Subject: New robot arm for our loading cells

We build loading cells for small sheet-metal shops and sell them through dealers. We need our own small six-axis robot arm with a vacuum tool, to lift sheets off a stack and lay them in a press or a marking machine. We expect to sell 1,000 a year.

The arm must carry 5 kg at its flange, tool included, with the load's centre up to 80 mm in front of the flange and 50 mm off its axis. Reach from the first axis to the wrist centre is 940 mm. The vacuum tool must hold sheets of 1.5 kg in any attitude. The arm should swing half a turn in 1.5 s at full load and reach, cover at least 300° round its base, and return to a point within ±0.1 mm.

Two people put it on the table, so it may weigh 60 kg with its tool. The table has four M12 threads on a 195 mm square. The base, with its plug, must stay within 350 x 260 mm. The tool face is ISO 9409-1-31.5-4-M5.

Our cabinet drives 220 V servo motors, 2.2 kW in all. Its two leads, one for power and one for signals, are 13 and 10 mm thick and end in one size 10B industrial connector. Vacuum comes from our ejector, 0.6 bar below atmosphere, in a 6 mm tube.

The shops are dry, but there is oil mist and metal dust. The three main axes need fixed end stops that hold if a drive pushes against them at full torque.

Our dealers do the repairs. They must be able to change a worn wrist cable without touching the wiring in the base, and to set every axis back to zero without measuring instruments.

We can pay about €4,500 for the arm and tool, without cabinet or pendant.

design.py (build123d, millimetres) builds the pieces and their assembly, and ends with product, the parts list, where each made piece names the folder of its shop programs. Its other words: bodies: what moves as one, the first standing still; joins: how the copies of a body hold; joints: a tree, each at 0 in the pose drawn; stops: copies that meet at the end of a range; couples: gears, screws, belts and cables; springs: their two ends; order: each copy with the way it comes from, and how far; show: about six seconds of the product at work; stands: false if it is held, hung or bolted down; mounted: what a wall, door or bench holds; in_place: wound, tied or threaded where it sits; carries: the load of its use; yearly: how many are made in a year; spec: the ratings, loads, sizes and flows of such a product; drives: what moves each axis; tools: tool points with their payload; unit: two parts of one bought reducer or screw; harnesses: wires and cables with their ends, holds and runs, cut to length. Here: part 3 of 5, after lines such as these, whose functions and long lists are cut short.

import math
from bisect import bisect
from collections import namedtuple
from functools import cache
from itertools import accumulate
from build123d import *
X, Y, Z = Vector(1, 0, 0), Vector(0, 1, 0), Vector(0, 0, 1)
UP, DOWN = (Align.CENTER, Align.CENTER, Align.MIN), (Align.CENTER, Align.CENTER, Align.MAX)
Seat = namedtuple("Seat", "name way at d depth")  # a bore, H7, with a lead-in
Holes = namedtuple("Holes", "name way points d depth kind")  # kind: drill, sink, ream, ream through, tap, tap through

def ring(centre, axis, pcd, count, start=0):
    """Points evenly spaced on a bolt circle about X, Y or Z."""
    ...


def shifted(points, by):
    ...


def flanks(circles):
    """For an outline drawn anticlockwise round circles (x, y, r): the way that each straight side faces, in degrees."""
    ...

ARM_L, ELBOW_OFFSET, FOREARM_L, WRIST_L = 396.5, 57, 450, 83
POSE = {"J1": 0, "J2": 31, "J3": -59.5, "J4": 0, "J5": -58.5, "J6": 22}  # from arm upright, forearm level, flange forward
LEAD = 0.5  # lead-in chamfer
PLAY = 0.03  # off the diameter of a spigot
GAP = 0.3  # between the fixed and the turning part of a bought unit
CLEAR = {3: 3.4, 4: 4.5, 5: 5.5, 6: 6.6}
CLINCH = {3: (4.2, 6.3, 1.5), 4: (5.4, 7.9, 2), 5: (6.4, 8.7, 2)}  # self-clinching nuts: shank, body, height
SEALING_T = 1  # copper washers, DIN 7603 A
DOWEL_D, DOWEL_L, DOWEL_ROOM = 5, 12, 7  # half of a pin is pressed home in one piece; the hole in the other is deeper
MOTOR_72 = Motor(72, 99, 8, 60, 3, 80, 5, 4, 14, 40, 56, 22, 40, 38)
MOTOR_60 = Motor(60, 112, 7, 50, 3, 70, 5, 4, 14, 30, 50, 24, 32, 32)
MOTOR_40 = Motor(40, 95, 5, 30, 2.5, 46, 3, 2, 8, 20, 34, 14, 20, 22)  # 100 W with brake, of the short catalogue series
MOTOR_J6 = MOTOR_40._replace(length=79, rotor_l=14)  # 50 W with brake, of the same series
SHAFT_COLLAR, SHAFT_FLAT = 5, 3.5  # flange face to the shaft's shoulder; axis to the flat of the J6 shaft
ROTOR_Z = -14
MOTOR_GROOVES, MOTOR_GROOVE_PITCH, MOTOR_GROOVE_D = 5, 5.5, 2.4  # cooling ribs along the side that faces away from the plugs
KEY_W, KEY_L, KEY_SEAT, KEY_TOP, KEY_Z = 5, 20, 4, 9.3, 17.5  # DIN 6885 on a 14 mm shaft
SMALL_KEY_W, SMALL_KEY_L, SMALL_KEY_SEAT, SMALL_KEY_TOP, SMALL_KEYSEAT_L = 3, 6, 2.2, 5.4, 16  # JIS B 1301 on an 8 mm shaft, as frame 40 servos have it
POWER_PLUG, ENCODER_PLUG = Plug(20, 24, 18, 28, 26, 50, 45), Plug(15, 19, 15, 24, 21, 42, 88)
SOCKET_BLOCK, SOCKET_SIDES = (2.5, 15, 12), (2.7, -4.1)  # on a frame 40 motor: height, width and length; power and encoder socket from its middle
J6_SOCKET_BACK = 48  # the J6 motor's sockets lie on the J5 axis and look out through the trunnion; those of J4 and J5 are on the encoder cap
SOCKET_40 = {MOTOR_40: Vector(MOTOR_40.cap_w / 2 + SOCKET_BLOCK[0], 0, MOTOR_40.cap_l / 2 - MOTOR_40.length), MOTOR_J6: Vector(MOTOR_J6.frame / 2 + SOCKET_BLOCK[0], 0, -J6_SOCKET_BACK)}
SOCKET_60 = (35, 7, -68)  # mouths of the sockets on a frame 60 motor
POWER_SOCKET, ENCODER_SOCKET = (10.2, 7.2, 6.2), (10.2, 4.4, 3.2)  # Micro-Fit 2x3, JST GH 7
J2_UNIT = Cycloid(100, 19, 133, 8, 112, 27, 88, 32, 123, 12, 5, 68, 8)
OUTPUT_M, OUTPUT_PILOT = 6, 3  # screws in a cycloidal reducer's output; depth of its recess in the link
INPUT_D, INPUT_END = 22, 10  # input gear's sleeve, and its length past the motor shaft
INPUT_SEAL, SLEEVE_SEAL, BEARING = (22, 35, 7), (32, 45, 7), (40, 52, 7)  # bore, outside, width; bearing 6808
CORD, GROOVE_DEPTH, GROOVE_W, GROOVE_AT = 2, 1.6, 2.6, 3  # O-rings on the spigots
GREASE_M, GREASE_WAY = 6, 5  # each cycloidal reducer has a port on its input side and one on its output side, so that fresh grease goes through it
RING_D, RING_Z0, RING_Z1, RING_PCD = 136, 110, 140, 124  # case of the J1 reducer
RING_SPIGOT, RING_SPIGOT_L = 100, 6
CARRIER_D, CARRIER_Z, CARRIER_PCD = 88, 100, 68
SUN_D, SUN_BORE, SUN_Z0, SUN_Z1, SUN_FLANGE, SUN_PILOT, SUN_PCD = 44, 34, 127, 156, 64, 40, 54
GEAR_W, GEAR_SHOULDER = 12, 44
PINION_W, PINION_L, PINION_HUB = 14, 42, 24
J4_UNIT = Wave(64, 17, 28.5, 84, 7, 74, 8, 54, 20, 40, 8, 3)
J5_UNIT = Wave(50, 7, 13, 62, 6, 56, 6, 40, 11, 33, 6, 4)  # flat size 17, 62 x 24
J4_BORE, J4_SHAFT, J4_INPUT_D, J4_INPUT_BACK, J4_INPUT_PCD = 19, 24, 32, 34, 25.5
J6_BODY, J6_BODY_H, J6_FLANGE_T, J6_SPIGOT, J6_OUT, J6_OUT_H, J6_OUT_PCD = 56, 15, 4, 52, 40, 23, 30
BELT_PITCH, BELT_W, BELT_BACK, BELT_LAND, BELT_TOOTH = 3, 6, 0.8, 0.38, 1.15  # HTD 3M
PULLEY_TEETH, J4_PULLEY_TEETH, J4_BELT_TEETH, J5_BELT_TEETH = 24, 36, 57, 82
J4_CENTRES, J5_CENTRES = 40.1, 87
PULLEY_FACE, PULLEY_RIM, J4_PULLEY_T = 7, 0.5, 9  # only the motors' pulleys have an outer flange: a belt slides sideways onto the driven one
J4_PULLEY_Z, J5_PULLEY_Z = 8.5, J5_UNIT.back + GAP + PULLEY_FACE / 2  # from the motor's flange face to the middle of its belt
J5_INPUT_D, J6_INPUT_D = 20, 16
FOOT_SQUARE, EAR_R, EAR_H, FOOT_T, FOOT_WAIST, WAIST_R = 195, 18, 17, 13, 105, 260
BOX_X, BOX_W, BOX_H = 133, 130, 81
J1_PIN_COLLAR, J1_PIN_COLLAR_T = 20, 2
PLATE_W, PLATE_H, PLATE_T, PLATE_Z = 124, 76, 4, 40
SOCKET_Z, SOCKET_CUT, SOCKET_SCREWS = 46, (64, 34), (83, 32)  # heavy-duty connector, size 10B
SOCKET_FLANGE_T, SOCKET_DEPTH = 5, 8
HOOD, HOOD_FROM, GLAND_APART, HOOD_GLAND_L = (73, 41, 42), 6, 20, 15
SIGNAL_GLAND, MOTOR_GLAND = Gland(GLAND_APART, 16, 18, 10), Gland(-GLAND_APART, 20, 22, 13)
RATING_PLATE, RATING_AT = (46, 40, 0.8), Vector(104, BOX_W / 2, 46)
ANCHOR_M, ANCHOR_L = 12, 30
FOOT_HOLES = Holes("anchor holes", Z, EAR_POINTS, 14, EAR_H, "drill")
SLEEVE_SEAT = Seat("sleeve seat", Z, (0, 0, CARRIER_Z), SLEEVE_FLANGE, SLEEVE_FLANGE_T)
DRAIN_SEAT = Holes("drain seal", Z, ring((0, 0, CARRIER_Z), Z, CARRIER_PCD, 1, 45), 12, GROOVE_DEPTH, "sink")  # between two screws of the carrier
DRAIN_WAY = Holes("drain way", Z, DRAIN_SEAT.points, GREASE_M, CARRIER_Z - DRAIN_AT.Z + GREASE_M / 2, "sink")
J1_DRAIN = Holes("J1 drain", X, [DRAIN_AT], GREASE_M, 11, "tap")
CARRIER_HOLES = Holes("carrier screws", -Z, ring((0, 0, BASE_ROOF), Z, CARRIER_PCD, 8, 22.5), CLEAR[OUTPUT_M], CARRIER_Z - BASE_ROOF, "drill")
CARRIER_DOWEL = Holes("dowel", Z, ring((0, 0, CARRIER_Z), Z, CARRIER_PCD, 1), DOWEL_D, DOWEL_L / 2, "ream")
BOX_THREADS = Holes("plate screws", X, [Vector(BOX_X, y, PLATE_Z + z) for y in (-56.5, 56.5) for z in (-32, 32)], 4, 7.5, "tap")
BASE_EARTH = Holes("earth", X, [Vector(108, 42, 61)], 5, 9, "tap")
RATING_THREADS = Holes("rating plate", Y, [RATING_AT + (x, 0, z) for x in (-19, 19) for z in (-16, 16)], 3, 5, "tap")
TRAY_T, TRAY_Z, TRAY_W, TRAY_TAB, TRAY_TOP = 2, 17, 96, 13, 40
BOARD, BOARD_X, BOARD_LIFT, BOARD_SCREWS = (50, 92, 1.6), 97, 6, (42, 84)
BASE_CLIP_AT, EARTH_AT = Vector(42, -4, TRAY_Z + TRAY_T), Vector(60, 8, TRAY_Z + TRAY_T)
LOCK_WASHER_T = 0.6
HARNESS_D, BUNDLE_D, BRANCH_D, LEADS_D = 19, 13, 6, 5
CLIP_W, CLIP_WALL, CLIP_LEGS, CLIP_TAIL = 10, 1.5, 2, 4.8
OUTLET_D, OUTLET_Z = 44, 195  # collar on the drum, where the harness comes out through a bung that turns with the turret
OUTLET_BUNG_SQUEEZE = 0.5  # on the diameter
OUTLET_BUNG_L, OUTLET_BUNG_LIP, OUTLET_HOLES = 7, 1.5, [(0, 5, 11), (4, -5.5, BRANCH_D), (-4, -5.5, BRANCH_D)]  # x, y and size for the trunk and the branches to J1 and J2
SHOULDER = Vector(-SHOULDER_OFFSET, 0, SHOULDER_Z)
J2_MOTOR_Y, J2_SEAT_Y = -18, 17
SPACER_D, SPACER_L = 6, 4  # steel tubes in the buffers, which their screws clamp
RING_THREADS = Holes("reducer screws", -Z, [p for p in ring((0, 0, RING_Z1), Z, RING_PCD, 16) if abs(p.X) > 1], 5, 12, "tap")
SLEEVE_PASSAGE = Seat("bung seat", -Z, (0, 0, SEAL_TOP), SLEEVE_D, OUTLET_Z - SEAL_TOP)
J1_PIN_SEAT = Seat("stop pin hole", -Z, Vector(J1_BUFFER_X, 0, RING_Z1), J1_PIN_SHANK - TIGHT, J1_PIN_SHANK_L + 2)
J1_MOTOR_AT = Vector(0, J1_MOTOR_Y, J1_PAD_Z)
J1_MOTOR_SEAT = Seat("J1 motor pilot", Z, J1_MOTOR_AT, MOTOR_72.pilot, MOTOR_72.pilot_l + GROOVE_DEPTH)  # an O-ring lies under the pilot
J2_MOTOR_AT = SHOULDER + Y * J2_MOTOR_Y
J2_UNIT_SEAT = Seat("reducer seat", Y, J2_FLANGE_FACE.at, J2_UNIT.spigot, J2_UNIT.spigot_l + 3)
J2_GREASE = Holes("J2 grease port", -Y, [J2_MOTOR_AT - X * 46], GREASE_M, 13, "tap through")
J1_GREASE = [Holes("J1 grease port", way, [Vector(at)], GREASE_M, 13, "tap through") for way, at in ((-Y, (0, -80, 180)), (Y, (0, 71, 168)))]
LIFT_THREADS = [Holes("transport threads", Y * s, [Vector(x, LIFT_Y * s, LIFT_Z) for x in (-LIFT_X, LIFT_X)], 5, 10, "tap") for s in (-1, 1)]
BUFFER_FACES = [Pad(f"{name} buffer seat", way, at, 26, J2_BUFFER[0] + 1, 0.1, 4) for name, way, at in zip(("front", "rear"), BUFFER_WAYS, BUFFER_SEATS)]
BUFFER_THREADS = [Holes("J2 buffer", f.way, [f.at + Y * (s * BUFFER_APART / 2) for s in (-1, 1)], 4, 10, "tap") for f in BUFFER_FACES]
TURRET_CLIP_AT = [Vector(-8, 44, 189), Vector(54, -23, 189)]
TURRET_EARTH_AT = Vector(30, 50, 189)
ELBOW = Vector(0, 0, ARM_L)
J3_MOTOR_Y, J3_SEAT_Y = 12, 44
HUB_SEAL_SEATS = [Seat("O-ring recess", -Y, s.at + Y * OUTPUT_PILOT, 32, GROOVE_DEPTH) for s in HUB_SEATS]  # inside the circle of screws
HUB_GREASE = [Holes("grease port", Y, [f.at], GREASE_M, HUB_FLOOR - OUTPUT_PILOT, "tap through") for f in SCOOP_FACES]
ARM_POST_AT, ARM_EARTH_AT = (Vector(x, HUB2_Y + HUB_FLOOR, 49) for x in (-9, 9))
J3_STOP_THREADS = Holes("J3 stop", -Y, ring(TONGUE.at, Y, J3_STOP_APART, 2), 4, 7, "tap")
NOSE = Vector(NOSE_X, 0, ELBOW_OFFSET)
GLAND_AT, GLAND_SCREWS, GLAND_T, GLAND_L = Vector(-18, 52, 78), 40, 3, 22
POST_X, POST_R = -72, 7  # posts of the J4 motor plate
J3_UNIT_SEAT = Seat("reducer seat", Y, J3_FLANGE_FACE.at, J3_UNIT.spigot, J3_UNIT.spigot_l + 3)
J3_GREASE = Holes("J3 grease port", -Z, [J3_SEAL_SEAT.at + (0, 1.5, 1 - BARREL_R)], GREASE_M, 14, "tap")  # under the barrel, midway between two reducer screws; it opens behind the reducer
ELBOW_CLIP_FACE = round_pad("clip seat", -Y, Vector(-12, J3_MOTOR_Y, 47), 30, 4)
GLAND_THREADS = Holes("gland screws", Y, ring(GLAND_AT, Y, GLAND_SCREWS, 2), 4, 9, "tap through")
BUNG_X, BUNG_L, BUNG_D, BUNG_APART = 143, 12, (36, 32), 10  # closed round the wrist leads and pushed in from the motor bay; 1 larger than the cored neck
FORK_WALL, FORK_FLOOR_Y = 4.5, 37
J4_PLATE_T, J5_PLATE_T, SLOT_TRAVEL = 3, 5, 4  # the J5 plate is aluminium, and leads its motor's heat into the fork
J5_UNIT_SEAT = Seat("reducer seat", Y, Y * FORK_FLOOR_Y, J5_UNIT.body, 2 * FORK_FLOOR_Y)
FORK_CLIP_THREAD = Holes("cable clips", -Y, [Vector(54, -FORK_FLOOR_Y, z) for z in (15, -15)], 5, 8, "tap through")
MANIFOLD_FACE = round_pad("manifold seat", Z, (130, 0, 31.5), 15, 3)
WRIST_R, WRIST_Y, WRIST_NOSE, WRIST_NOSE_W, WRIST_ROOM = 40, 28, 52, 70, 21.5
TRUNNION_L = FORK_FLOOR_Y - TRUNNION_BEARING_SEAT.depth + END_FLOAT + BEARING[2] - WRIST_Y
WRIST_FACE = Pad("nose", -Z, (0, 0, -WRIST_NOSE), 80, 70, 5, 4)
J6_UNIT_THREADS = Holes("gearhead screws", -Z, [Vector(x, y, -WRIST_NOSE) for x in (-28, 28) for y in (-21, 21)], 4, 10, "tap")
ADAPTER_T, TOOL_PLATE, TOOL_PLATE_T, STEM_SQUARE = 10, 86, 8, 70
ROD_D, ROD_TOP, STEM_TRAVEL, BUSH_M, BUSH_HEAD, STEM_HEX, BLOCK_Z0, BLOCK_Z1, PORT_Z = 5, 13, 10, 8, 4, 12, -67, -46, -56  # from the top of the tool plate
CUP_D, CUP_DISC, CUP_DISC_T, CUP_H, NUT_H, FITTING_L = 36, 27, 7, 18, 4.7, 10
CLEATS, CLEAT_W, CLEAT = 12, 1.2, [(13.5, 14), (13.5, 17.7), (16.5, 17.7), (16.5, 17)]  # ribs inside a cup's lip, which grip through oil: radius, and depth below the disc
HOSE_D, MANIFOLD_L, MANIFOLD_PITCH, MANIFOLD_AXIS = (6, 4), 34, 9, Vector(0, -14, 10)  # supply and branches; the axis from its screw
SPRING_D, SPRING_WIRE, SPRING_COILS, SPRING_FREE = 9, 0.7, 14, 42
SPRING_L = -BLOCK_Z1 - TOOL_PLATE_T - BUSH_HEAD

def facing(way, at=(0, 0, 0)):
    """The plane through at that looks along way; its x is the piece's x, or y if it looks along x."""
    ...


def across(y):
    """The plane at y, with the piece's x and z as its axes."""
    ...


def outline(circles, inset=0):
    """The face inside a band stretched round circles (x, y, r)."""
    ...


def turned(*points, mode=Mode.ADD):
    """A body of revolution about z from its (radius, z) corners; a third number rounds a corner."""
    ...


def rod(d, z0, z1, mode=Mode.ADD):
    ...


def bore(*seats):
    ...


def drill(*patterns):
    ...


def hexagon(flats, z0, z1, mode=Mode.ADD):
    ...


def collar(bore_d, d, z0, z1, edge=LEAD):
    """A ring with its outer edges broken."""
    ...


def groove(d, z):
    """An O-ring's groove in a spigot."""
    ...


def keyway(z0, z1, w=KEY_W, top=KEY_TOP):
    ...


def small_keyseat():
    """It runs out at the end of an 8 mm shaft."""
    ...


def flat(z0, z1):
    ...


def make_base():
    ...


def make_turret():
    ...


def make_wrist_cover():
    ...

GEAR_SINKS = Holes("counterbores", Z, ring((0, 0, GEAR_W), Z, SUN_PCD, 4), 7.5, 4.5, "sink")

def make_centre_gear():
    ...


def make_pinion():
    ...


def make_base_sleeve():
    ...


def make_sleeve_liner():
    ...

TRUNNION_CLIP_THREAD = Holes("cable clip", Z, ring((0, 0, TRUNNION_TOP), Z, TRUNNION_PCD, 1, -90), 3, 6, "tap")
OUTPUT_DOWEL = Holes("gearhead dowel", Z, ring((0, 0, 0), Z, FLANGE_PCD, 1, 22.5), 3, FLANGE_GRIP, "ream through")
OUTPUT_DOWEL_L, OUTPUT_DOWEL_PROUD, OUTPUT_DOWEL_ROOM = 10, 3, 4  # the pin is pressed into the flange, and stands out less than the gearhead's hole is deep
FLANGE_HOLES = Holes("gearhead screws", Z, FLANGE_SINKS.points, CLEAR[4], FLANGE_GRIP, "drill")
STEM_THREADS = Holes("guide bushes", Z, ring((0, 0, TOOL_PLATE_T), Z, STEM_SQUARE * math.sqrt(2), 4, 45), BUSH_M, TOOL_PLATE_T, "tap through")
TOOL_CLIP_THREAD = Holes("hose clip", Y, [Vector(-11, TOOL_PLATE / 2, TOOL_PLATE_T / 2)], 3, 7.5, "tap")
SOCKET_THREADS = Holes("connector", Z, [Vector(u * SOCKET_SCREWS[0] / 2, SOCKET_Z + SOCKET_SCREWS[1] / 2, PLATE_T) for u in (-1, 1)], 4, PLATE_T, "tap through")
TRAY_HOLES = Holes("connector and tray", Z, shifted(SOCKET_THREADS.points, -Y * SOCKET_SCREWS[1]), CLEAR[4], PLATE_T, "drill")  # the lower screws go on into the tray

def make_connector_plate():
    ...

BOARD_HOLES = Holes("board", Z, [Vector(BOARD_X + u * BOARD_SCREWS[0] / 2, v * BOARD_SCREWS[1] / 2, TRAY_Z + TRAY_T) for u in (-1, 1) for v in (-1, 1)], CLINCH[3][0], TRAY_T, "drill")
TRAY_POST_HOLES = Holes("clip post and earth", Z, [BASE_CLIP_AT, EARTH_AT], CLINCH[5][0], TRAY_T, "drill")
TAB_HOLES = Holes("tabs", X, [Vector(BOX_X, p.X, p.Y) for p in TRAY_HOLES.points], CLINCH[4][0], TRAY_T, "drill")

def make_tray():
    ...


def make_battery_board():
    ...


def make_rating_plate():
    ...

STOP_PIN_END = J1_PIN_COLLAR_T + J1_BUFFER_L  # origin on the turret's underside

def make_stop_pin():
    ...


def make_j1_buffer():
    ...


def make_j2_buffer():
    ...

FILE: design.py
def make_stem_spring():
    with BuildPart() as spring:
        Cylinder(SPRING_D / 2, SPRING_L, align=UP)
        Hole(SPRING_D / 2 - SPRING_WIRE)
    return spring.part


# ---------------------------------------------------------------- bought motors: the flange face lies on z = 0, the shaft points to +z, the sockets to +x
def motor_holes(motor):
    return Holes("flange", Z, ring((0, 0, 0), Z, motor.pcd, motor.screws, 45), CLEAR[motor.m], motor.flange_t, "drill")


def shaft_thread(motor):
    return Holes("shaft end", Z, [Z * motor.shaft_l], 5, 13, "tap")


def servo_case(motor):
    relief, back = motor.pcd / math.sqrt(8) - motor.m + 0.2 * (motor.m > 3), motor.cap_l - motor.length
    with BuildPart() as case:
        with BuildSketch(Plane.XY.offset(back)) as cap:  # encoder cap
            Rectangle(motor.cap_w, motor.cap_w)
            chamfer(cap.vertices(), motor.cap_w / 4.5)
        extrude(amount=-motor.cap_l)
        chamfer(case.edges().group_by(Axis.Z)[0], motor.frame / 36)
        with BuildSketch():  # stator and brake, with a flute for each screw
            Rectangle(motor.frame, motor.frame)
            with GridLocations(2 * relief + 30, 2 * relief + 30, 2, 2):
                RectangleRounded(30, 30, motor.m, mode=Mode.SUBTRACT)
            with PolarLocations(motor.frame / 2, 4):
                with GridLocations(1, motor.frame * 0.46, 1, 2):
                    Circle(motor.frame / 60, mode=Mode.SUBTRACT)
        extrude(amount=back)
        with BuildSketch():
            Rectangle(motor.frame, motor.frame)
            Circle(motor.pcd / 2 + (6 if motor.m > 3 else 2.5), mode=Mode.INTERSECT)
        extrude(amount=-motor.flange_t)
        collar(0, motor.pilot - PLAY, -1, motor.pilot_l)
        rod(motor.shaft_d + 3 + 2 * GAP, ROTOR_Z, motor.pilot_l, Mode.SUBTRACT)
        rod(motor.rotor_d + 2 * GAP, ROTOR_Z - motor.rotor_l - GAP, ROTOR_Z + GAP, Mode.SUBTRACT)
        drill(motor_holes(motor))
    return case.part


def make_motor_72():
    with BuildPart() as motor:
        add(servo_case(MOTOR_72))
        with Locations((-MOTOR_72.frame / 2, 0)), GridLocations(1, MOTOR_GROOVE_PITCH, 1, MOTOR_GROOVES):
            rod(MOTOR_GROOVE_D, MOTOR_72.cap_l - MOTOR_72.length, -MOTOR_72.flange_t, Mode.SUBTRACT)
        for plug in (POWER_PLUG, ENCODER_PLUG):
            with Locations(facing(X, (0, 0, -plug.back))):
                rod(plug.thread, 20, plug.mouth)
                with Locations((0, 0, 20)):
                    Box(plug.nut_d, plug.nut_d - 2, plug.mouth - 30, align=UP)
            x, z = plug.mouth + 3, plug.nut_d - 1 - plug.back  # the socket's dust cap hangs on its strap
            extrude(across(0) * outline([(plug.mouth - 12, plug.nut_d / 2 - 2 - plug.back, 1), (x, z, 1)]), 2, both=True)
            with Locations(facing(Y, (x, 0, z))):
                Cylinder(plug.thread / 2 + 0.5, 9)
    return motor.part


def make_motor_60():
    x, y, z = SOCKET_60
    with BuildPart() as motor:
        add(servo_case(MOTOR_60))
        with Locations((x - 2, 0, z)):
            Box(14, 28, 12, align=DOWN)
        for s, size in ((-1, POWER_SOCKET), (1, ENCODER_SOCKET)):
            with Locations((x, s * y, z)):
                Box(size[1], size[0], size[2], align=DOWN, mode=Mode.SUBTRACT)
    return motor.part


def small_motor(motor):
    with BuildPart() as case:
        add(servo_case(motor))
        with Locations(facing(X, SOCKET_40[motor])):
            Box(*SOCKET_BLOCK[1:], 2 * SOCKET_BLOCK[0], align=DOWN)
            for side, (length, width, depth) in zip(SOCKET_SIDES, (POWER_SOCKET, ENCODER_SOCKET)):
                with Locations((side, 0)):
                    Box(width, length, depth, align=DOWN, mode=Mode.SUBTRACT)
    return case.part


def servo_shaft(motor):
    with BuildPart() as shaft:
        collar(0, motor.shaft_d - PLAY / 2, 0, motor.shaft_l)
        rod(motor.rotor_d, ROTOR_Z - motor.rotor_l, ROTOR_Z)
        if motor.shaft_d > 8:
            rod(motor.shaft_d + 3, ROTOR_Z, SHAFT_COLLAR)
            with BuildSketch(facing(X, (KEY_SEAT, 0, KEY_Z))):
                SlotOverall(KEY_L, KEY_W, rotation=90)
            extrude(amount=KEY_W, mode=Mode.SUBTRACT)
            drill(shaft_thread(motor))
        else:
            rod(motor.shaft_d + 3, ROTOR_Z, motor.pilot_l)
            if motor == MOTOR_J6:
                flat(motor.pilot_l + 1, motor.shaft_l)
            else:
                small_keyseat()
    return shaft.part


def make_key():
    with BuildPart() as key:
        with BuildSketch(facing(X, (KEY_SEAT, 0, KEY_Z))):
            SlotOverall(KEY_L, KEY_W, rotation=90)
        extrude(amount=KEY_W)
    return key.part


def make_small_key():
    with BuildPart() as key:
        with Locations((SMALL_KEY_SEAT + SMALL_KEY_W / 2, 0)):
            Box(SMALL_KEY_W, SMALL_KEY_W, SMALL_KEY_L)
    return key.part


def angled_plug(plug):
    """The socket's mouth lies on z = 0; the cable leaves toward +x."""
    with BuildPart() as shell:
        collar(0, plug.nut_d, -7, 8, 1)  # coupling nut
        with PolarLocations(plug.nut_d / 2 + 0.8, 8):
            rod(3.4, -7, 8, Mode.SUBTRACT)
        rod(plug.body_d, 8, plug.rise - plug.body_d * 0.55)
        collar(0, plug.body_d + 3, 10, 15)
        with BuildSketch(Plane.XY.offset(plug.rise - plug.body_d * 0.55)):
            Circle(plug.body_d / 2)
        revolve(axis=Axis((plug.body_d * 0.55, 0, plug.rise - plug.body_d * 0.55), Y), revolution_arc=90)
        with Locations(facing(X, (0, 0, plug.rise))):
            rod(plug.body_d, plug.body_d * 0.55, plug.reach - 8)
            rod(plug.body_d + 2, plug.reach - 8, plug.reach)  # cable nut
        rod(plug.thread, -7, 0, Mode.SUBTRACT)
    return shell.part


# ---------------------------------------------------------------- bought reducers; J2 to J6: the flange seats on z = 0, the output looks to +z
CARRIER_THREADS = Holes("base screws", -Z, shifted(CARRIER_HOLES.points, Z * CARRIER_HOLES.depth), OUTPUT_M, 13, "tap")
SUN_THREADS = Holes("centre gear", Z, ring((0, 0, SUN_Z1), Z, SUN_PCD, 4), 4, 7, "tap through")


def make_j1_case():
    with BuildPart() as case:
        collar(CARRIER_D + 2 * GAP, RING_SPIGOT - PLAY, RING_Z0 - RING_SPIGOT_L, RING_Z1 + RING_SPIGOT_L)
        collar(CARRIER_D + 2 * GAP, RING_D, RING_Z0, RING_Z1)
        groove(RING_SPIGOT, RING_Z1 + GROOVE_AT)
        drill(Holes("flange", Z, RING_THREADS.points, CLEAR[5], RING_Z1 - RING_Z0, "drill"))
    return case.part


def make_j1_carrier():
    with BuildPart() as carrier:
        collar(0, CARRIER_D - PLAY, CARRIER_Z, RING_Z1 + RING_SPIGOT_L)
        bore(Seat("hollow", -Z, Z * CARRIER_Z, SUN_BORE, SUN_Z0 - CARRIER_Z))
        rod(SUN_D + 2 * GAP, SUN_Z0 - GAP, SUN_Z1, Mode.SUBTRACT)
        drill(CARRIER_THREADS, CARRIER_DOWEL._replace(way=-Z, depth=DOWEL_ROOM))
        drill(DRAIN_WAY._replace(way=-Z, depth=SUN_Z1 - CARRIER_Z))  # the grease's way past discs and bearings
    return carrier.part


def make_j1_sun():
    with BuildPart() as sun:
        collar(SUN_BORE, SUN_D, SUN_Z0, SUN_Z1)
        collar(SUN_BORE, SUN_FLANGE, SUN_Z1 - SUN_THREADS.depth, SUN_Z1)
        collar(SUN_BORE, SUN_PILOT - PLAY, SUN_Z0, SUN_Z1 + OUTPUT_PILOT)
        drill(SUN_THREADS)
    return sun.part


def cycloid_case(unit):
    with BuildPart() as case:
        collar(unit.out + 2 * GAP, unit.spigot - PLAY, -unit.spigot_l, 1)
        collar(unit.out + 2 * GAP, unit.flange, 0, unit.flange_t)
        collar(unit.out + 2 * GAP, unit.body, 1, unit.body_h, 1)
        groove(unit.spigot, -2 * GROOVE_AT)
        drill(Holes("flange", -Z, ring((0, 0, 0), Z, unit.pcd, unit.n, 180 / unit.n), CLEAR[unit.m], unit.flange_t, "drill"))
    return case.part


def cycloid_threads(unit):
    return Holes("output", Z, ring(Z * unit.out_h, Z, unit.out_pcd, unit.out_n, 180 / unit.out_n), OUTPUT_M, 12, "tap")


def cycloid_output(unit):
    with BuildPart() as output:
        collar(0, unit.out - PLAY, 1 - unit.spigot_l, unit.out_h)
        rod(INPUT_D + 2 * GAP, -unit.spigot_l, unit.out_h, Mode.SUBTRACT)
        rod(unit.out_pcd - 10, unit.out_h - 12, unit.out_h - 4, Mode.SUBTRACT)  # room of the spur gears, and the grease's ways to it past cranks and discs
        with PolarLocations(unit.out_pcd / 2 - 8, 3):
            rod(GREASE_WAY, -unit.spigot_l, unit.out_h - 4, Mode.SUBTRACT)
        drill(cycloid_threads(unit), Holes("dowel", Z, ring(Z * unit.out_h, Z, unit.out_pcd, 1), DOWEL_D, DOWEL_L / 2, "ream"))
    return output.part


def input_gear(motor):  # origin on the motor's flange face
    with BuildPart() as gear:
        collar(CLEAR[5], INPUT_D, SHAFT_COLLAR + GAP, motor.shaft_l + INPUT_END, 1)
        rod(motor.shaft_d, 0, motor.shaft_l, Mode.SUBTRACT)
        keyway(0, motor.shaft_l)
    return gear.part


def wave_threads(unit, start=0):
    return Holes("output", Z, ring(Z * unit.out_h, Z, unit.out_pcd, unit.out_n, start), unit.out_m, 6.5, "tap")


J4_INPUT_THREADS = Holes("pulley", -Z, ring(-Z * J4_INPUT_BACK, Z, J4_INPUT_PCD, 3), 3, 6, "tap through")
J6_OUT_THREADS = Holes("output", Z, shifted(FLANGE_HOLES.points, Z * J6_OUT_H), 4, 6, "tap")
J6_MOTOR_THREADS = Holes("motor", -Z, ring(Z * (J6_SOCKET_BACK - WRIST_NOSE), Z, MOTOR_40.pcd, MOTOR_40.screws, 135), MOTOR_40.m, 6, "tap")


def make_j4_housing():
    u = J4_UNIT
    with BuildPart() as housing:
        collar(J4_SHAFT + 2 * GAP, u.body - PLAY, -u.back, u.front)
        collar(J4_SHAFT + 2 * GAP, u.flange, 0, u.flange_t, 0.3)
        rod(u.out + 2 * GAP, 2, u.front, Mode.SUBTRACT)
        drill(Holes("flange", -Z, ring((0, 0, 0), Z, u.pcd, u.n, 22.5), CLEAR[3], u.flange_t, "drill"))
    return housing.part


def make_j4_output():
    with BuildPart() as output:
        collar(J4_SHAFT + 2 * GAP, J4_UNIT.out - PLAY, 2 + GAP, J4_UNIT.out_h)
        drill(wave_threads(J4_UNIT, 22.5))
    return output.part


def make_j4_input():
    with BuildPart() as shaft:
        collar(J4_BORE, J4_SHAFT, -J4_INPUT_BACK, J4_UNIT.front)
        collar(J4_BORE, J4_INPUT_D - PLAY, -J4_INPUT_BACK, -J4_UNIT.back - 0.5)
        drill(J4_INPUT_THREADS)
    return shaft.part


J5_OUT_BACK = 4  # how far the output's bearing lies behind the flange's seat


def make_j5_housing():
    u = J5_UNIT
    screws = ring(-Z * u.back, Z, u.pcd, u.n)
    with BuildPart() as housing:
        collar(J5_INPUT_D + 2 * GAP, u.body - PLAY, -1, u.front)
        collar(J5_INPUT_D + 2 * GAP, u.flange, -u.back, 0)
        rod(u.out + 2 * GAP, -J5_OUT_BACK, u.front, Mode.SUBTRACT)
        drill(Holes("flange", -Z, screws, CLEAR[3], u.back, "drill"), Holes("flutes", -Z, screws, 6.5, u.back - u.flange_t, "sink"))
    return housing.part


def make_j5_output():
    with BuildPart() as output:
        collar(0, J5_UNIT.out - PLAY, GAP - J5_OUT_BACK, J5_UNIT.out_h)
        drill(wave_threads(J5_UNIT))
    return output.part


def make_j5_input():  # origin on the flange's seat, +z toward the pulley
    with BuildPart() as shaft:
        collar(0, MOTOR_40.shaft_d - PLAY / 2, J5_UNIT.back - 2, MOTOR_40.shaft_l)
        small_keyseat()
        rod(J5_INPUT_D, J5_OUT_BACK, J5_UNIT.back + GAP)
    return shaft.part


def make_j6_housing():
    with BuildPart() as housing:
        with BuildSketch():
            RectangleRounded(WRIST_NOSE_W - 4, 2 * WRIST_Y, 6)
        extrude(amount=J6_FLANGE_T)
        collar(0, J6_BODY - 1, 1, J6_BODY_H, 1)
        collar(0, J6_SPIGOT - PLAY, J6_SOCKET_BACK - WRIST_NOSE, 1)
        rod(J6_OUT + 2 * GAP, J6_FLANGE_T, J6_BODY_H, Mode.SUBTRACT)
        with Locations(*ring(Z * (J6_BODY_H - 1), Z, (J6_BODY + J6_OUT) / 2, 8, 22.5)):  # the screws of its bearing
            add(cap_screw(3, 5))
        Hole(MOTOR_40.pilot / 2)
        drill(J6_MOTOR_THREADS, Holes("flange", -Z, shifted(J6_UNIT_THREADS.points, Z * WRIST_NOSE), CLEAR[4], J6_FLANGE_T, "drill"))
    return housing.part


def make_j6_output():
    with BuildPart() as output:
        collar(0, J6_OUT - PLAY, J6_FLANGE_T + GAP, J6_OUT_H)
        rod(J6_INPUT_D + 2 * GAP, 0, J6_OUT_H - 3, Mode.SUBTRACT)
        drill(J6_OUT_THREADS, Holes("dowel", Z, shifted(OUTPUT_DOWEL.points, Z * J6_OUT_H), OUTPUT_DOWEL.d, OUTPUT_DOWEL_ROOM, "ream"))
    return output.part


def make_j6_input():  # origin on the motor's flange face
    with BuildPart() as hub:
        collar(0, J6_INPUT_D, MOTOR_40.pilot_l + GAP, MOTOR_40.shaft_l + 1 - GAP)
        collar(0, MOTOR_40.pilot - 2 * GAP, 5, WRIST_NOSE - J6_SOCKET_BACK + J6_FLANGE_T)
        with BuildSketch(Plane.XY.offset(MOTOR_40.pilot_l + 1)):
            Circle(MOTOR_40.shaft_d / 2)
            with Locations((SHAFT_FLAT + 1, 0)):
                Rectangle(2, 8, mode=Mode.SUBTRACT)
        extrude(amount=MOTOR_40.shaft_l, mode=Mode.SUBTRACT)
        rod(MOTOR_40.shaft_d, 0, MOTOR_40.pilot_l + 1, Mode.SUBTRACT)
    return hub.part


# ---------------------------------------------------------------- bought belts, bearings, seals, fittings and fasteners
def pitch_radius(teeth):
    return teeth * BELT_PITCH / (2 * math.pi)


def toothed_rim(teeth, z, flanges):
    """The teeth of a pulley, centred on z, with a flange on the sides (-1, 1) named."""
    r = pitch_radius(teeth) - BELT_LAND
    with BuildSketch(Plane.XY.offset(z - PULLEY_FACE / 2), mode=Mode.PRIVATE) as rim:
        Circle(r)
        with PolarLocations(r + 0.2, teeth):
            SlotOverall(3, 2, mode=Mode.SUBTRACT)
    extrude(rim.sketch, PULLEY_FACE)
    for side in flanges:
        with Locations((0, 0, z + side * (PULLEY_FACE + PULLEY_RIM) / 2)):
            Cylinder(round(2 * r) / 2 + 2, PULLEY_RIM)


PULLEY_THREAD = Holes("set screw", X, [X * (SMALL_KEY_TOP + 6)], 3, 6, "tap through")  # the screw bears on the key


def keyed_pulley(*flanges):
    with BuildPart() as pulley:
        toothed_rim(PULLEY_TEETH, 0, flanges)
        Hole(MOTOR_40.shaft_d / 2)
        keyway(-PULLEY_FACE, PULLEY_FACE, SMALL_KEY_W, SMALL_KEY_TOP)
        drill(PULLEY_THREAD)
    return pulley.part


def make_j4_pulley():  # origin on the end of the reducer's input
    with BuildPart() as pulley:
        toothed_rim(J4_PULLEY_TEETH, PULLEY_FACE / 2 - J4_PULLEY_T, [1])
        rod(J4_INPUT_D + 4, PULLEY_FACE - J4_PULLEY_T, 2)
        rod(J4_INPUT_D, 0, 2, Mode.SUBTRACT)
        Hole(J4_BORE / 2)
        drill(Holes("screws", Z, shifted(J4_INPUT_THREADS.points, Z * J4_INPUT_BACK), CLEAR[3], J4_PULLEY_T, "drill"))
    return pulley.part


def timing_belt(teeth, driven, centres):  # the motor's pulley at the origin, the driven one on +x
    r1, r2 = pitch_radius(PULLEY_TEETH), pitch_radius(driven)
    circles = [(0, 0, r1), (centres, 0, r2)]
    line = outline(circles).outer_wire()
    with BuildPart() as belt:
        with BuildSketch():
            add(outline(circles, -BELT_BACK))
            add(outline(circles, BELT_LAND), mode=Mode.SUBTRACT)
            first = math.radians(180 - flanks(circles)[0]) * r1 / line.length
            spots = [(first + k / teeth) % 1 for k in range(teeth)]
            with Locations(*[line @ t + Z.cross(line % t) * (BELT_LAND + BELT_TOOTH - 0.85) for t in spots]):
                Circle(0.85)
        extrude(amount=BELT_W / 2, both=True)
    return belt.part


def make_bearing_outer():
    with BuildPart() as race:
        collar(BEARING[1] - 4, BEARING[1], 0, BEARING[2], 0.3)
        collar(BEARING[0] + 4 + 2 * GAP, BEARING[1] - 2, 0.5, BEARING[2] - 0.5)  # balls between their seals
    return race.part


def make_bearing_inner():
    r, w = BEARING[0] / 2, BEARING[2]
    with BuildPart() as race:
        turned((r + LEAD, 0), (r + 2, 0), (r + 2, w), (r + LEAD, w), (r, w - LEAD), (r, LEAD))
    return race.part


def shaft_seal(d, outside, w):  # the lip faces the grease at +z; drawn as fitted, with 1 mm of stretch in the lip and 0.2 of squeeze on the rim
    r, h = d / 2, (outside - d) / 2
    case = [(0.93, 0), (1, 0.1), (1, 0.9), (0.93, 1), (0.76, 1), (0.72, 0.95), (0.72, 0.28)]
    lip = [(0.3, 0.28), (0.25, 0.42), (0.36, 0.6), (0.36, 0.88), (0.23, 0.95), (0, 0.72), (0.2, 0.28), (0.22, 0)]
    with BuildPart() as seal:
        turned(*[(r + a * h, b * w) for a, b in case], *[(r + a * w, b * w) for a, b in lip])
    return seal.part


def o_ring(spigot):
    with BuildPart() as seal:
        Torus(spigot / 2 - GROOVE_DEPTH + CORD / 2, CORD / 2)
    return seal.part


def face_ring(seat):  # an O-ring against the wall of a recess, squeezed along the axis
    with BuildPart() as seal:
        Torus((seat.d - CORD) / 2, CORD / 2)
    return seal.part


CAP_HEAD = {3: (5.5, 2.5), 4: (7, 3), 5: (8.5, 4), 6: (10, 5)}  # ISO 4762: diameter, key
BUTTON_HEAD = {3: (5.7, 2), 4: (7.6, 2.5), 5: (9.5, 3), 6: (10.5, 4), 12: (21, 8)}  # ISO 7380


@cache
def cap_screw(m, length):
    d, key = CAP_HEAD[m]
    with BuildPart() as screw:
        turned((0, -length), (0.38 * m, -length), (m / 2, 0.12 * m - length), (m / 2, 0), (d / 2, 0), (d / 2, 0.9 * m), (0.45 * d, m), (0, m))
        hexagon(key, 0.45 * m, m, Mode.SUBTRACT)
    return screw.part


@cache
def button_screw(m, length):
    d, key = BUTTON_HEAD[m]
    with BuildPart() as screw:
        with BuildSketch(Plane.XZ):
            with BuildLine():
                dome = ThreePointArc((d / 2, 0.08 * m), (0.4 * d, 0.36 * m), (0.24 * d, 0.55 * m))
                Polyline(dome @ 1, (0, 0.55 * m), (0, -length), (0.38 * m, -length), (m / 2, 0.12 * m - length), (m / 2, 0), (d / 2, 0), dome @ 0)
            make_face()
        revolve(axis=Axis.Z)
        hexagon(key, 0.2 * m, m, Mode.SUBTRACT)
    return screw.part


def make_set_screw():
    with BuildPart() as screw:
        collar(0, 3, -4, 0, 0.3)
        hexagon(1.5, -1.5, 0, Mode.SUBTRACT)
    return screw.part


@cache
def washer(bore_d, d, t):
    with BuildPart() as disc:
        Cylinder(d / 2, t, align=UP)
        Hole(bore_d / 2)
    return disc.part


def make_lock_washer():  # DIN 6797 A
    with BuildPart() as disc:
        add(washer(5.3, 10, LOCK_WASHER_T))
        with PolarLocations(5, 8):
            Box(2, 1.5, LOCK_WASHER_T, align=UP, mode=Mode.SUBTRACT)
    return disc.part


@cache
def clinch_nut(m):
    shank, d, h = CLINCH[m]
    with BuildPart() as nut:
        turned((m / 2, -0.9), (shank / 2, -0.9), (shank / 2, 0), (d / 2, 0), (d / 2, h), (m / 2, h))
    return nut.part


@cache
def dowel(length, d=DOWEL_D):
    with BuildPart() as pin:
        collar(0, d, 0, length, d / 10)
    return pin.part


@cache
def standoff(m, length, stud, flats):
    with BuildPart() as post:
        hexagon(flats, 0, length)
        collar(0, m, -stud, 1, 0.3)
        rod(m, max(length - 10, 1), length, Mode.SUBTRACT)
    return post.part


def clip_axis(d):
    """Where the bundle lies in a P-clip whose screw is at the origin; it runs along y."""
    return Vector(d / 2 + CLIP_WALL + 5, 0, d / 2 + CLIP_WALL)


@cache
def p_clip(d, m=5):
    centre = clip_axis(d)
    with BuildPart() as clip:
        with BuildSketch(Plane.XZ):
            with Locations((-CLIP_TAIL, 0)):
                Rectangle(centre.X + CLIP_TAIL, CLIP_LEGS, align=Align.MIN)
            with Locations((centre.X, centre.Z)):
                Circle(centre.Z - 0.05)
                Circle(d / 2, mode=Mode.SUBTRACT)
        extrude(amount=CLIP_W / 2, both=True)
        fillet(clip.edges().filter_by(Axis.Z).group_by(Axis.X)[0], CLIP_TAIL)
        Hole((m + 0.3) / 2)
    return clip.part


def make_bung():
    with BuildPart() as bung:
        Cone(BUNG_D[0] / 2, BUNG_D[1] / 2, BUNG_L, align=UP)
        with PolarLocations(BUNG_APART / 2, 2, start_angle=90):
            Hole(LEADS_D / 2)
    return bung.part


def make_turret_bung():
    with BuildPart() as bung:
        collar(0, SLEEVE_PASSAGE.d + OUTLET_BUNG_SQUEEZE, -OUTLET_BUNG_L, OUTLET_BUNG_LIP, 1)
        collar(0, SLEEVE_PASSAGE.d + 2 * OUTLET_BUNG_LIP, 0, OUTLET_BUNG_LIP)
        for x, y, d in OUTLET_HOLES:
            with Locations((x, y)):
                Hole(d / 2)
    return bung.part


def make_elbow_gland():
    with BuildPart() as gland:
        extrude(outline([(GLAND_SCREWS / 2, 0, 6), (0, 1, 14), (-GLAND_SCREWS / 2, 0, 6), (0, -1, 14)]), GLAND_T, dir=Z)
        collar(0, 24, 1, GLAND_L, 1)
        collar(0, 28, GLAND_T + 4, GLAND_L - 3, 1.5)
        Hole(HARNESS_D / 2)
        with PolarLocations(GLAND_SCREWS / 2, 2):
            Hole(CLEAR[4] / 2)
    return gland.part


HOOD_THREADS = [Holes("gland", Z, [Vector(gland.x, 0, HOOD_FROM + HOOD[2])], gland.m, 4, "tap through") for gland in (SIGNAL_GLAND, MOTOR_GLAND)]


def make_base_socket():  # origin on the connector plate
    with BuildPart() as socket:
        with BuildSketch():
            RectangleRounded(SOCKET_SCREWS[0] + 10, SOCKET_SCREWS[1] + 11, 5)
            with GridLocations(*SOCKET_SCREWS, 2, 2):
                Circle(CLEAR[4] / 2, mode=Mode.SUBTRACT)
        extrude(amount=SOCKET_FLANGE_T)
        with BuildSketch():
            RectangleRounded(*HOOD[:2], 5)
        extrude(amount=HOOD_FROM)
        with BuildSketch(Plane.XY.offset(-SOCKET_DEPTH)):  # contact inserts
            RectangleRounded(SOCKET_CUT[0] - 1, SOCKET_CUT[1] - 1, 2)
        extrude(amount=SOCKET_DEPTH + HOOD_FROM + 8)
    return socket.part


def make_hood():
    with BuildPart() as hood:
        with BuildSketch(Plane.XY.offset(HOOD_FROM)):
            RectangleRounded(*HOOD[:2], 5)
            with GridLocations(HOOD[0], 12, 2, 2):  # ribs beside the catches
                Circle(2)
        extrude(amount=HOOD[2])
        with BuildSketch(Plane.XY.offset(HOOD_FROM)):
            RectangleRounded(SOCKET_CUT[0] - 0.8, SOCKET_CUT[1] - 0.8, 2)
        extrude(amount=HOOD[2] - HOOD_THREADS[0].depth, mode=Mode.SUBTRACT)
        drill(*HOOD_THREADS)
    return hood.part


def hood_gland(size):
    with BuildPart() as gland:
        rod(size.m, -6, 6)
        hexagon(size.flats, 0, 3)
        hexagon(size.flats, 5, 12)
        collar(0, size.m, 8, HOOD_GLAND_L, 2)
        rod(size.cable, -6, HOOD_GLAND_L - 2, Mode.SUBTRACT)
        Hole(size.cable / 2 - 2)  # sealing lip
    return gland.part


STEM_PORT = Holes("air port", X, [Vector(STEM_HEX / 2, 0, PORT_Z)], 5, STEM_HEX / 2, "tap through")
STEM_MOUTH = Holes("cup", -Z, [Z * BLOCK_Z0], 6, 7, "tap through")


def make_stem_bush():  # origin on the top of the tool plate
    with BuildPart() as bush:
        rod(BUSH_M, -TOOL_PLATE_T, 0)
        hexagon(STEM_HEX, -TOOL_PLATE_T - BUSH_HEAD, -TOOL_PLATE_T)
        Hole(ROD_D / 2 + PLAY)
    return bush.part


def make_stem():
    with BuildPart() as stem:
        hexagon(STEM_HEX, BLOCK_Z0, BLOCK_Z1)
        rod(ROD_D + 2, BLOCK_Z1, -TOOL_PLATE_T - BUSH_HEAD - STEM_TRAVEL)
        collar(0, ROD_D, BLOCK_Z1 - 1, ROD_TOP)
        rod(4, BLOCK_Z0, PORT_Z + 4, Mode.SUBTRACT)
        drill(STEM_PORT, STEM_MOUTH)
    return stem.part


def make_nut():
    with BuildPart() as nut:
        collar(ROD_D, 9.2, 0, NUT_H)
        hexagon(8, 0, NUT_H, Mode.INTERSECT)
    return nut.part


def make_cup_holder():  # origin under the stem
    with BuildPart() as holder:
        collar(0, CUP_DISC, -CUP_DISC_T, 0, 1.5)
        collar(0, STEM_MOUTH.d, -1, 6)
        rod(12, -CUP_DISC_T - 3, -CUP_DISC_T)
        Hole(1.5)
    return holder.part


def make_cup():
    r = CUP_D / 2
    folds = [(6, 0), (12.5, 0), (12.5, 2), (r, 7), (r, 8), (13, 12.5), (r, CUP_H - 0.5), (r, CUP_H), (r - 1, CUP_H), (11, 12.5), (r - 2, 7.5), (11, 3), (6, 3)]
    with BuildPart() as cup:
        turned(*[(x, -CUP_DISC_T - z) for x, z in folds])
        with BuildPart(mode=Mode.PRIVATE) as cleat:
            with BuildSketch(Plane.XZ):
                Polygon(*[(x, -CUP_DISC_T - z) for x, z in CLEAT], align=None)
            extrude(amount=CLEAT_W / 2, both=True)
        with PolarLocations(0, CLEATS):
            add(cleat.part)
    return cup.part


MANIFOLD_INLET = MANIFOLD_AXIS - X * (MANIFOLD_L / 2)
MANIFOLD_OUTLETS = ring(MANIFOLD_AXIS + X * (MANIFOLD_L / 2), X, MANIFOLD_PITCH * math.sqrt(2), 4, 45)


def make_manifold():
    with BuildPart() as manifold:
        extrude(outline([(0, 0, 5), (0, MANIFOLD_AXIS.Y - 4, 5)]), CLIP_LEGS, dir=Z)
        Hole(CLEAR[4] / 2)
        with Locations(facing(X, MANIFOLD_AXIS)):
            rod(11, -MANIFOLD_L / 2, 0)
            Box(2 * MANIFOLD_PITCH, 2 * MANIFOLD_PITCH, 8)
        with Locations(*[facing(X, at) for at in MANIFOLD_OUTLETS]):
            rod(MANIFOLD_PITCH - 0.4, -MANIFOLD_L / 2, 0)
            rod(HOSE_D[1] - 1, -MANIFOLD_L / 2, 0, Mode.SUBTRACT)
        with Locations(facing(X, MANIFOLD_AXIS)):
            rod(HOSE_D[0] - 1, -MANIFOLD_L / 2, 0, Mode.SUBTRACT)
            Box(MANIFOLD_PITCH + 4, MANIFOLD_PITCH + 4, 4, mode=Mode.SUBTRACT)
    return manifold.part


def make_air_fitting():
    with BuildPart() as fitting:
        rod(STEM_PORT.d, -3.5, 0)
        hexagon(7, 0, 3)
        collar(0, 7, 2, FITTING_L, 1)
        Hole(1.25)
    return fitting.part


# ---------------------------------------------------------------- places
TABLE = Pos(0, 0, ANCHOR_L - EAR_H)  # the table top under the foot; the anchor screws reach down into it, to z = 0


def on(way, at, turn=0):
    return facing(way, at).location * Rot(0, 0, turn)


def heads(holes, grip=0, frame=TABLE):
    """The places of the screws in a pattern, their heads grip above its face."""
    return [frame * on(holes.way, p + holes.way * grip) for p in holes.points]


def backs(holes):
    """The places of the nuts behind a pattern of through holes."""
    return [TABLE * on(-holes.way, p - holes.way * holes.depth) for p in holes.points]


def motor_heads(motor, frame):
    return [frame * on(-Z, p - Z * motor.flange_t) for p in motor_holes(motor).points]


def spot(frame, *at):
    return [round(v, 3) for v in (frame * Pos(Vector(*at))).position]


def heading(frame, way):
    return [round(v, 6) for v in ((frame * Pos(way)).position - frame.position).normalized()]


ARM = TABLE * Pos(SHOULDER) * Rot(0, POSE["J2"], 0)
HOUSING = ARM * Pos(ELBOW) * Rot(0, POSE["J3"], 0)
FOREARM = HOUSING * Pos(-FOREARM_L, 0, ELBOW_OFFSET)
WRIST = FOREARM * Rot(0, 90 + POSE["J5"], 0)
FLANGE = WRIST * on(-Z, -Z * WRIST_L, -POSE["J6"])
TOOL = FLANGE * on(-Z, Z * ADAPTER_T)
STEMS = [TOOL * Pos(p.X, p.Y) * Rot(0, 0, 180) for p in STEM_THREADS.points]

PLATE = TABLE * on(X, (BOX_X, 0, 0))
SOCKET = PLATE * Pos(0, SOCKET_Z, PLATE_T)
GEAR = TABLE * Pos(0, 0, SUN_Z1)
MOTORS = {1: TABLE * on(-Z, J1_MOTOR_AT), 2: TABLE * on(Y, J2_MOTOR_AT, 90), 3: HOUSING * on(Y, Y * J3_MOTOR_Y, -90),
          4: HOUSING * on(-X, (POST_X + J4_PLATE_T, 0, ELBOW_OFFSET + J4_CENTRES), 90),
          5: FOREARM * on(Y, (J5_CENTRES, FORK_FLOOR_Y, 0), 180), 6: WRIST * on(-Z, -Z * J6_SOCKET_BACK, 90)}
UNITS = {2: TABLE * on(Y, J2_UNIT_SEAT.at), 3: HOUSING * on(Y, J3_UNIT_SEAT.at), 4: HOUSING * on(-X, NOSE), 5: FOREARM * on(-Y, J5_UNIT_SEAT.at), 6: WRIST * on(-Z, WRIST_FACE.at)}

INPUT_ENDS = [MOTORS[k] * Pos(0, 0, motor.shaft_l + INPUT_END) for k, motor in ((2, MOTOR_72), (3, MOTOR_60))]
J5_INPUT = FOREARM * on(Y, J5_UNIT_SEAT.at)
PULLEYS = [MOTORS[4] * Pos(0, 0, J4_PULLEY_Z), MOTORS[5] * Pos(0, 0, J5_PULLEY_Z), J5_INPUT * Pos(0, 0, J5_PULLEY_Z)]
COLLAR = UNITS[4] * Pos(0, 0, J4_UNIT.out_h)
TRUNNION = WRIST * on(-Y, -Y * WRIST_Y)
BEARINGS = [TABLE * Pos(0, 0, SUN_Z1 + GEAR_W + 1), TRUNNION * Pos(0, 0, TRUNNION_L - BEARING[2])]
POWER_PLUGS = [MOTORS[k] * on(X, (POWER_PLUG.mouth, 0, -POWER_PLUG.back), turn) for k, turn in ((1, 90), (2, 160))]
ENCODER_PLUGS = [MOTORS[k] * on(X, (ENCODER_PLUG.mouth, 0, -ENCODER_PLUG.back), turn) for k, turn in ((1, 140), (2, 140))]
GREASE_PORTS = [heads(port, 0, frame)[0] for frame, ports in ((TABLE, [*J1_GREASE, J2_GREASE, J1_DRAIN]), (ARM, HUB_GREASE), (HOUSING, [J3_GREASE])) for port in ports]
J1_PIN = TABLE * on(-Z, J1_PIN_SEAT.at)
GLAND = HOUSING * on(Y, GLAND_AT)
POSTS = [TABLE * on(Z, BASE_CLIP_AT, -60), ARM * on(Y, ARM_POST_AT), TABLE * on(Z, TURRET_CLIP_AT[0], 10), TABLE * on(Z, TURRET_CLIP_AT[1], 80),
         *[FOREARM * on(-Y, at, math.copysign(90, at.Z)) for at in FORK_CLIP_THREAD.points]]
POST_L = (30, 30, 12, 12, 12, 12)
POST_TOPS = [place * Pos(0, 0, length) for place, length in zip(POSTS, POST_L)]
BASE_CLIP, HARNESS_CLIPS, BRANCH_CLIP, FORK_CLIPS = POST_TOPS[0], POST_TOPS[1:3], POST_TOPS[3], POST_TOPS[4:]
WRIST_CLIP = TRUNNION * on(Z, TRUNNION_CLIP_THREAD.points[0], -80)
ELBOW_CLIPS = [HOUSING * on(-Y, ELBOW_CLIP_FACE.at - Y * (k * CLIP_LEGS), turn) for k, turn in enumerate((90, -110))]  # back to back on one screw
EARTHS = {"tray": TABLE * on(Z, EARTH_AT, 90), "base": TABLE * on(X, BASE_EARTH.points[0], 215),  # each lug leaves toward +x
          "turret": TABLE * on(Z, TURRET_EARTH_AT, -70), "arm": ARM * on(Y, ARM_EARTH_AT, 110)}
HOSE_CLIPS = {"turret": TABLE * on(Y, LIFT_THREADS[1].points[1], -70), "elbow": heads(GLAND_THREADS, GLAND_T, HOUSING)[1] * Rot(0, 0, 240)}
MANIFOLD = FOREARM * on(Z, MANIFOLD_FACE.at, 140)
TOOL_CLIP = TOOL * on(Y, TOOL_CLIP_THREAD.points[0] - Z * TOOL_PLATE_T)

if __name__ == "__main__":
    motor_72, motor_40, shaft_72, shaft_40, key, pulley = make_motor_72(), small_motor(MOTOR_40), servo_shaft(MOTOR_72), servo_shaft(MOTOR_40), make_key(), keyed_pulley(-1, 1)
    power_plug, encoder_plug, wrist_cover, input_seal, hub_seal = angled_plug(POWER_PLUG), angled_plug(ENCODER_PLUG), make_wrist_cover(), shaft_seal(*INPUT_SEAL), face_ring(HUB_SEAL_SEATS[0])
    outer_ring, inner_ring, set_screw, small_key, lock_washer, j2_buffer = make_bearing_outer(), make_bearing_inner(), make_set_screw(), make_small_key(), make_lock_washer(), make_j2_buffer()
    bush, stem, spring, nut, holder, cup, fitting = make_stem_bush(), make_stem(), make_stem_spring(), make_nut(), make_cup_holder(), make_cup(), make_air_fitting()
    assembly = Compound(children=[
        TABLE * make_base(),  # Base-1
        *[place * button_screw(ANCHOR_M, ANCHOR_L) for place in heads(FOOT_HOLES)],  # Anchor screw
        PLATE * make_connector_plate(),  # Connector plate-1
        *[place * button_screw(4, 10) for place in heads(BOX_THREADS, PLATE_T)],  # Plate screw
        SOCKET * make_base_socket(),  # Base socket-1
        *[place * button_screw(4, 10) for place in heads(SOCKET_THREADS, SOCKET_FLANGE_T, PLATE)],  # Socket screw
        SOCKET * make_hood(),  # Hood-1
        heads(HOOD_THREADS[0], 0, SOCKET)[0] * hood_gland(SIGNAL_GLAND),  # Hood gland-1
        heads(HOOD_THREADS[1], 0, SOCKET)[0] * hood_gland(MOTOR_GLAND),  # Motor lead gland-1
        TABLE * make_tray(),  # Tray-1
        *[place * button_screw(4, 14) for place in heads(TRAY_HOLES, SOCKET_FLANGE_T, PLATE)],  # Tray screw
        *[place * clinch_nut(3) for place in backs(BOARD_HOLES)],  # Spacer nut
        *[place * clinch_nut(4) for place in backs(TAB_HOLES)],  # Tab nut
        *[place * clinch_nut(5) for place in backs(TRAY_POST_HOLES)],  # Tray nut
        *[place * standoff(3, BOARD_LIFT, 4, 5.5) for place in heads(BOARD_HOLES)],  # Board spacer
        TABLE * Pos(BOARD_X, 0, TRAY_Z + TRAY_T + BOARD_LIFT) * make_battery_board(),  # Battery board-1
        *[place * button_screw(3, 6) for place in heads(BOARD_HOLES, BOARD_LIFT + BOARD[2])],  # Board screw
        *[place * lock_washer for place in EARTHS.values()],  # Earth lock washer
        *[place * Pos(0, 0, LOCK_WASHER_T) * button_screw(5, 8) for place in EARTHS.values()],  # Earth screw
        TABLE * on(Y, RATING_AT) * make_rating_plate(),  # Rating plate-1
        *[place * button_screw(3, 5) for place in heads(RATING_THREADS, RATING_PLATE[2])],  # Rating plate screw
        TABLE * Pos(0, 0, CARRIER_Z) * make_base_sleeve(),  # Base sleeve-1
        TABLE * Pos(0, 0, CARRIER_Z) * make_sleeve_liner(),  # Sleeve liner-1
        TABLE * Pos(0, 0, OUTLET_Z) * make_turret_bung(),  # Turret bung-1
        TABLE * make_j1_carrier(),  # J1 reducer carrier-1
        *[place * cap_screw(6, 30) for place in heads(CARRIER_HOLES)],  # Carrier screw
        TABLE * make_j1_case(),  # J1 reducer case-1
        *[place * cap_screw(5, 40) for place in heads(RING_THREADS, RING_Z1 - RING_Z0)],  # J1 case screw
        TABLE * make_j1_sun(),  # J1 reducer sun-1
        GEAR * make_centre_gear(),  # Centre gear-1
        *[place * cap_screw(4, 14) for place in heads(GEAR_SINKS, -GEAR_SINKS.depth, GEAR)],  # Gear screw
        *[place * outer_ring for place in BEARINGS],  # Bearing outer ring
        *[place * inner_ring for place in BEARINGS],  # Bearing inner ring
        TABLE * on(-Z, SLEEVE_PASSAGE.at) * shaft_seal(*SLEEVE_SEAL),  # Sleeve seal-1
        *[place * o_ring(RING_SPIGOT) for place in (TABLE * Pos(0, 0, RING_Z1 + GROOVE_AT), UNITS[2] * Pos(0, 0, -2 * GROOVE_AT))],  # Large spigot seal
        TABLE * make_turret(),  # Turret-1
        TABLE * Pos(0, 0, CARRIER_Z - GROOVE_DEPTH / 2) * face_ring(SLEEVE_SEAT),  # Sleeve flange seal-1
        MOTORS[1] * Pos(0, 0, MOTOR_72.pilot_l + GROOVE_DEPTH / 2) * face_ring(J1_MOTOR_SEAT),  # Motor pilot seal-1
        heads(DRAIN_SEAT, -GROOVE_DEPTH / 2)[0] * face_ring(DRAIN_SEAT),  # Drain seal-1
        *[ARM * on(seat.way, seat.at + Y * (GROOVE_DEPTH / 2)) * hub_seal for seat in HUB_SEAL_SEATS],  # Hub seal
        *[place * washer(6.2, 10, SEALING_T) for place in GREASE_PORTS],  # Plug washer
        *[place * Pos(0, 0, SEALING_T) * button_screw(6, 10) for place in GREASE_PORTS],  # Grease plug
        J1_PIN * make_stop_pin(),  # J1 stop pin-1
        J1_PIN * Pos(0, 0, J1_PIN_COLLAR_T) * make_j1_buffer(),  # J1 buffer-1
        J1_PIN * Pos(0, 0, STOP_PIN_END) * washer(6.4, 18, 1.6),  # J1 buffer washer-1
        J1_PIN * Pos(0, 0, STOP_PIN_END + 1.6) * cap_screw(6, 10),  # J1 buffer screw-1
        *[TABLE * on(face.way, face.at, 90) * j2_buffer for face in BUFFER_FACES],  # J2 buffer
        *[place * washer(4.2, SPACER_D, SPACER_L) for place in (*heads(BUFFER_THREADS[0]), *heads(BUFFER_THREADS[1]), *heads(J3_STOP_THREADS, 0, ARM))],  # Buffer spacer
        *[place * button_screw(4, 12) for holes in BUFFER_THREADS for place in heads(holes, SPACER_L)],  # J2 buffer screw
        *[MOTORS[k] * motor_72 for k in (1, 2)],  # Large motor
        *[MOTORS[k] * shaft_72 for k in (1, 2)],  # Large motor shaft
        *[place * cap_screw(5, 14) for k in (1, 2) for place in motor_heads(MOTOR_72, MOTORS[k])],  # Large motor screw
        *[place * power_plug for place in POWER_PLUGS],  # Power plug
        *[place * encoder_plug for place in ENCODER_PLUGS],  # Encoder plug
        *[MOTORS[k] * key for k in (1, 2, 3)],  # Key
        MOTORS[1] * Pos(0, 0, SHAFT_COLLAR) * make_pinion(),  # Pinion-1
        MOTORS[1] * Pos(0, 0, SHAFT_COLLAR + PINION_L) * washer(5.5, 18, 2),  # Pinion washer-1
        MOTORS[1] * Pos(0, 0, SHAFT_COLLAR + PINION_L + 2) * cap_screw(5, 20),  # Shaft screw-1
        *[place * washer(5.2, 9, SEALING_T) for place in INPUT_ENDS],  # Shaft screw washer
        INPUT_ENDS[0] * Pos(0, 0, SEALING_T) * cap_screw(5, 20),  # Shaft screw-2
        INPUT_ENDS[1] * Pos(0, 0, SEALING_T) * cap_screw(5, 20),  # Shaft screw-3
        UNITS[2] * cycloid_case(J2_UNIT),  # J2 reducer case-1
        ARM * on(Y, Y * J2_SEAT_Y) * cycloid_output(J2_UNIT),  # J2 reducer output-1
        MOTORS[2] * input_gear(MOTOR_72),  # J2 reducer input gear-1
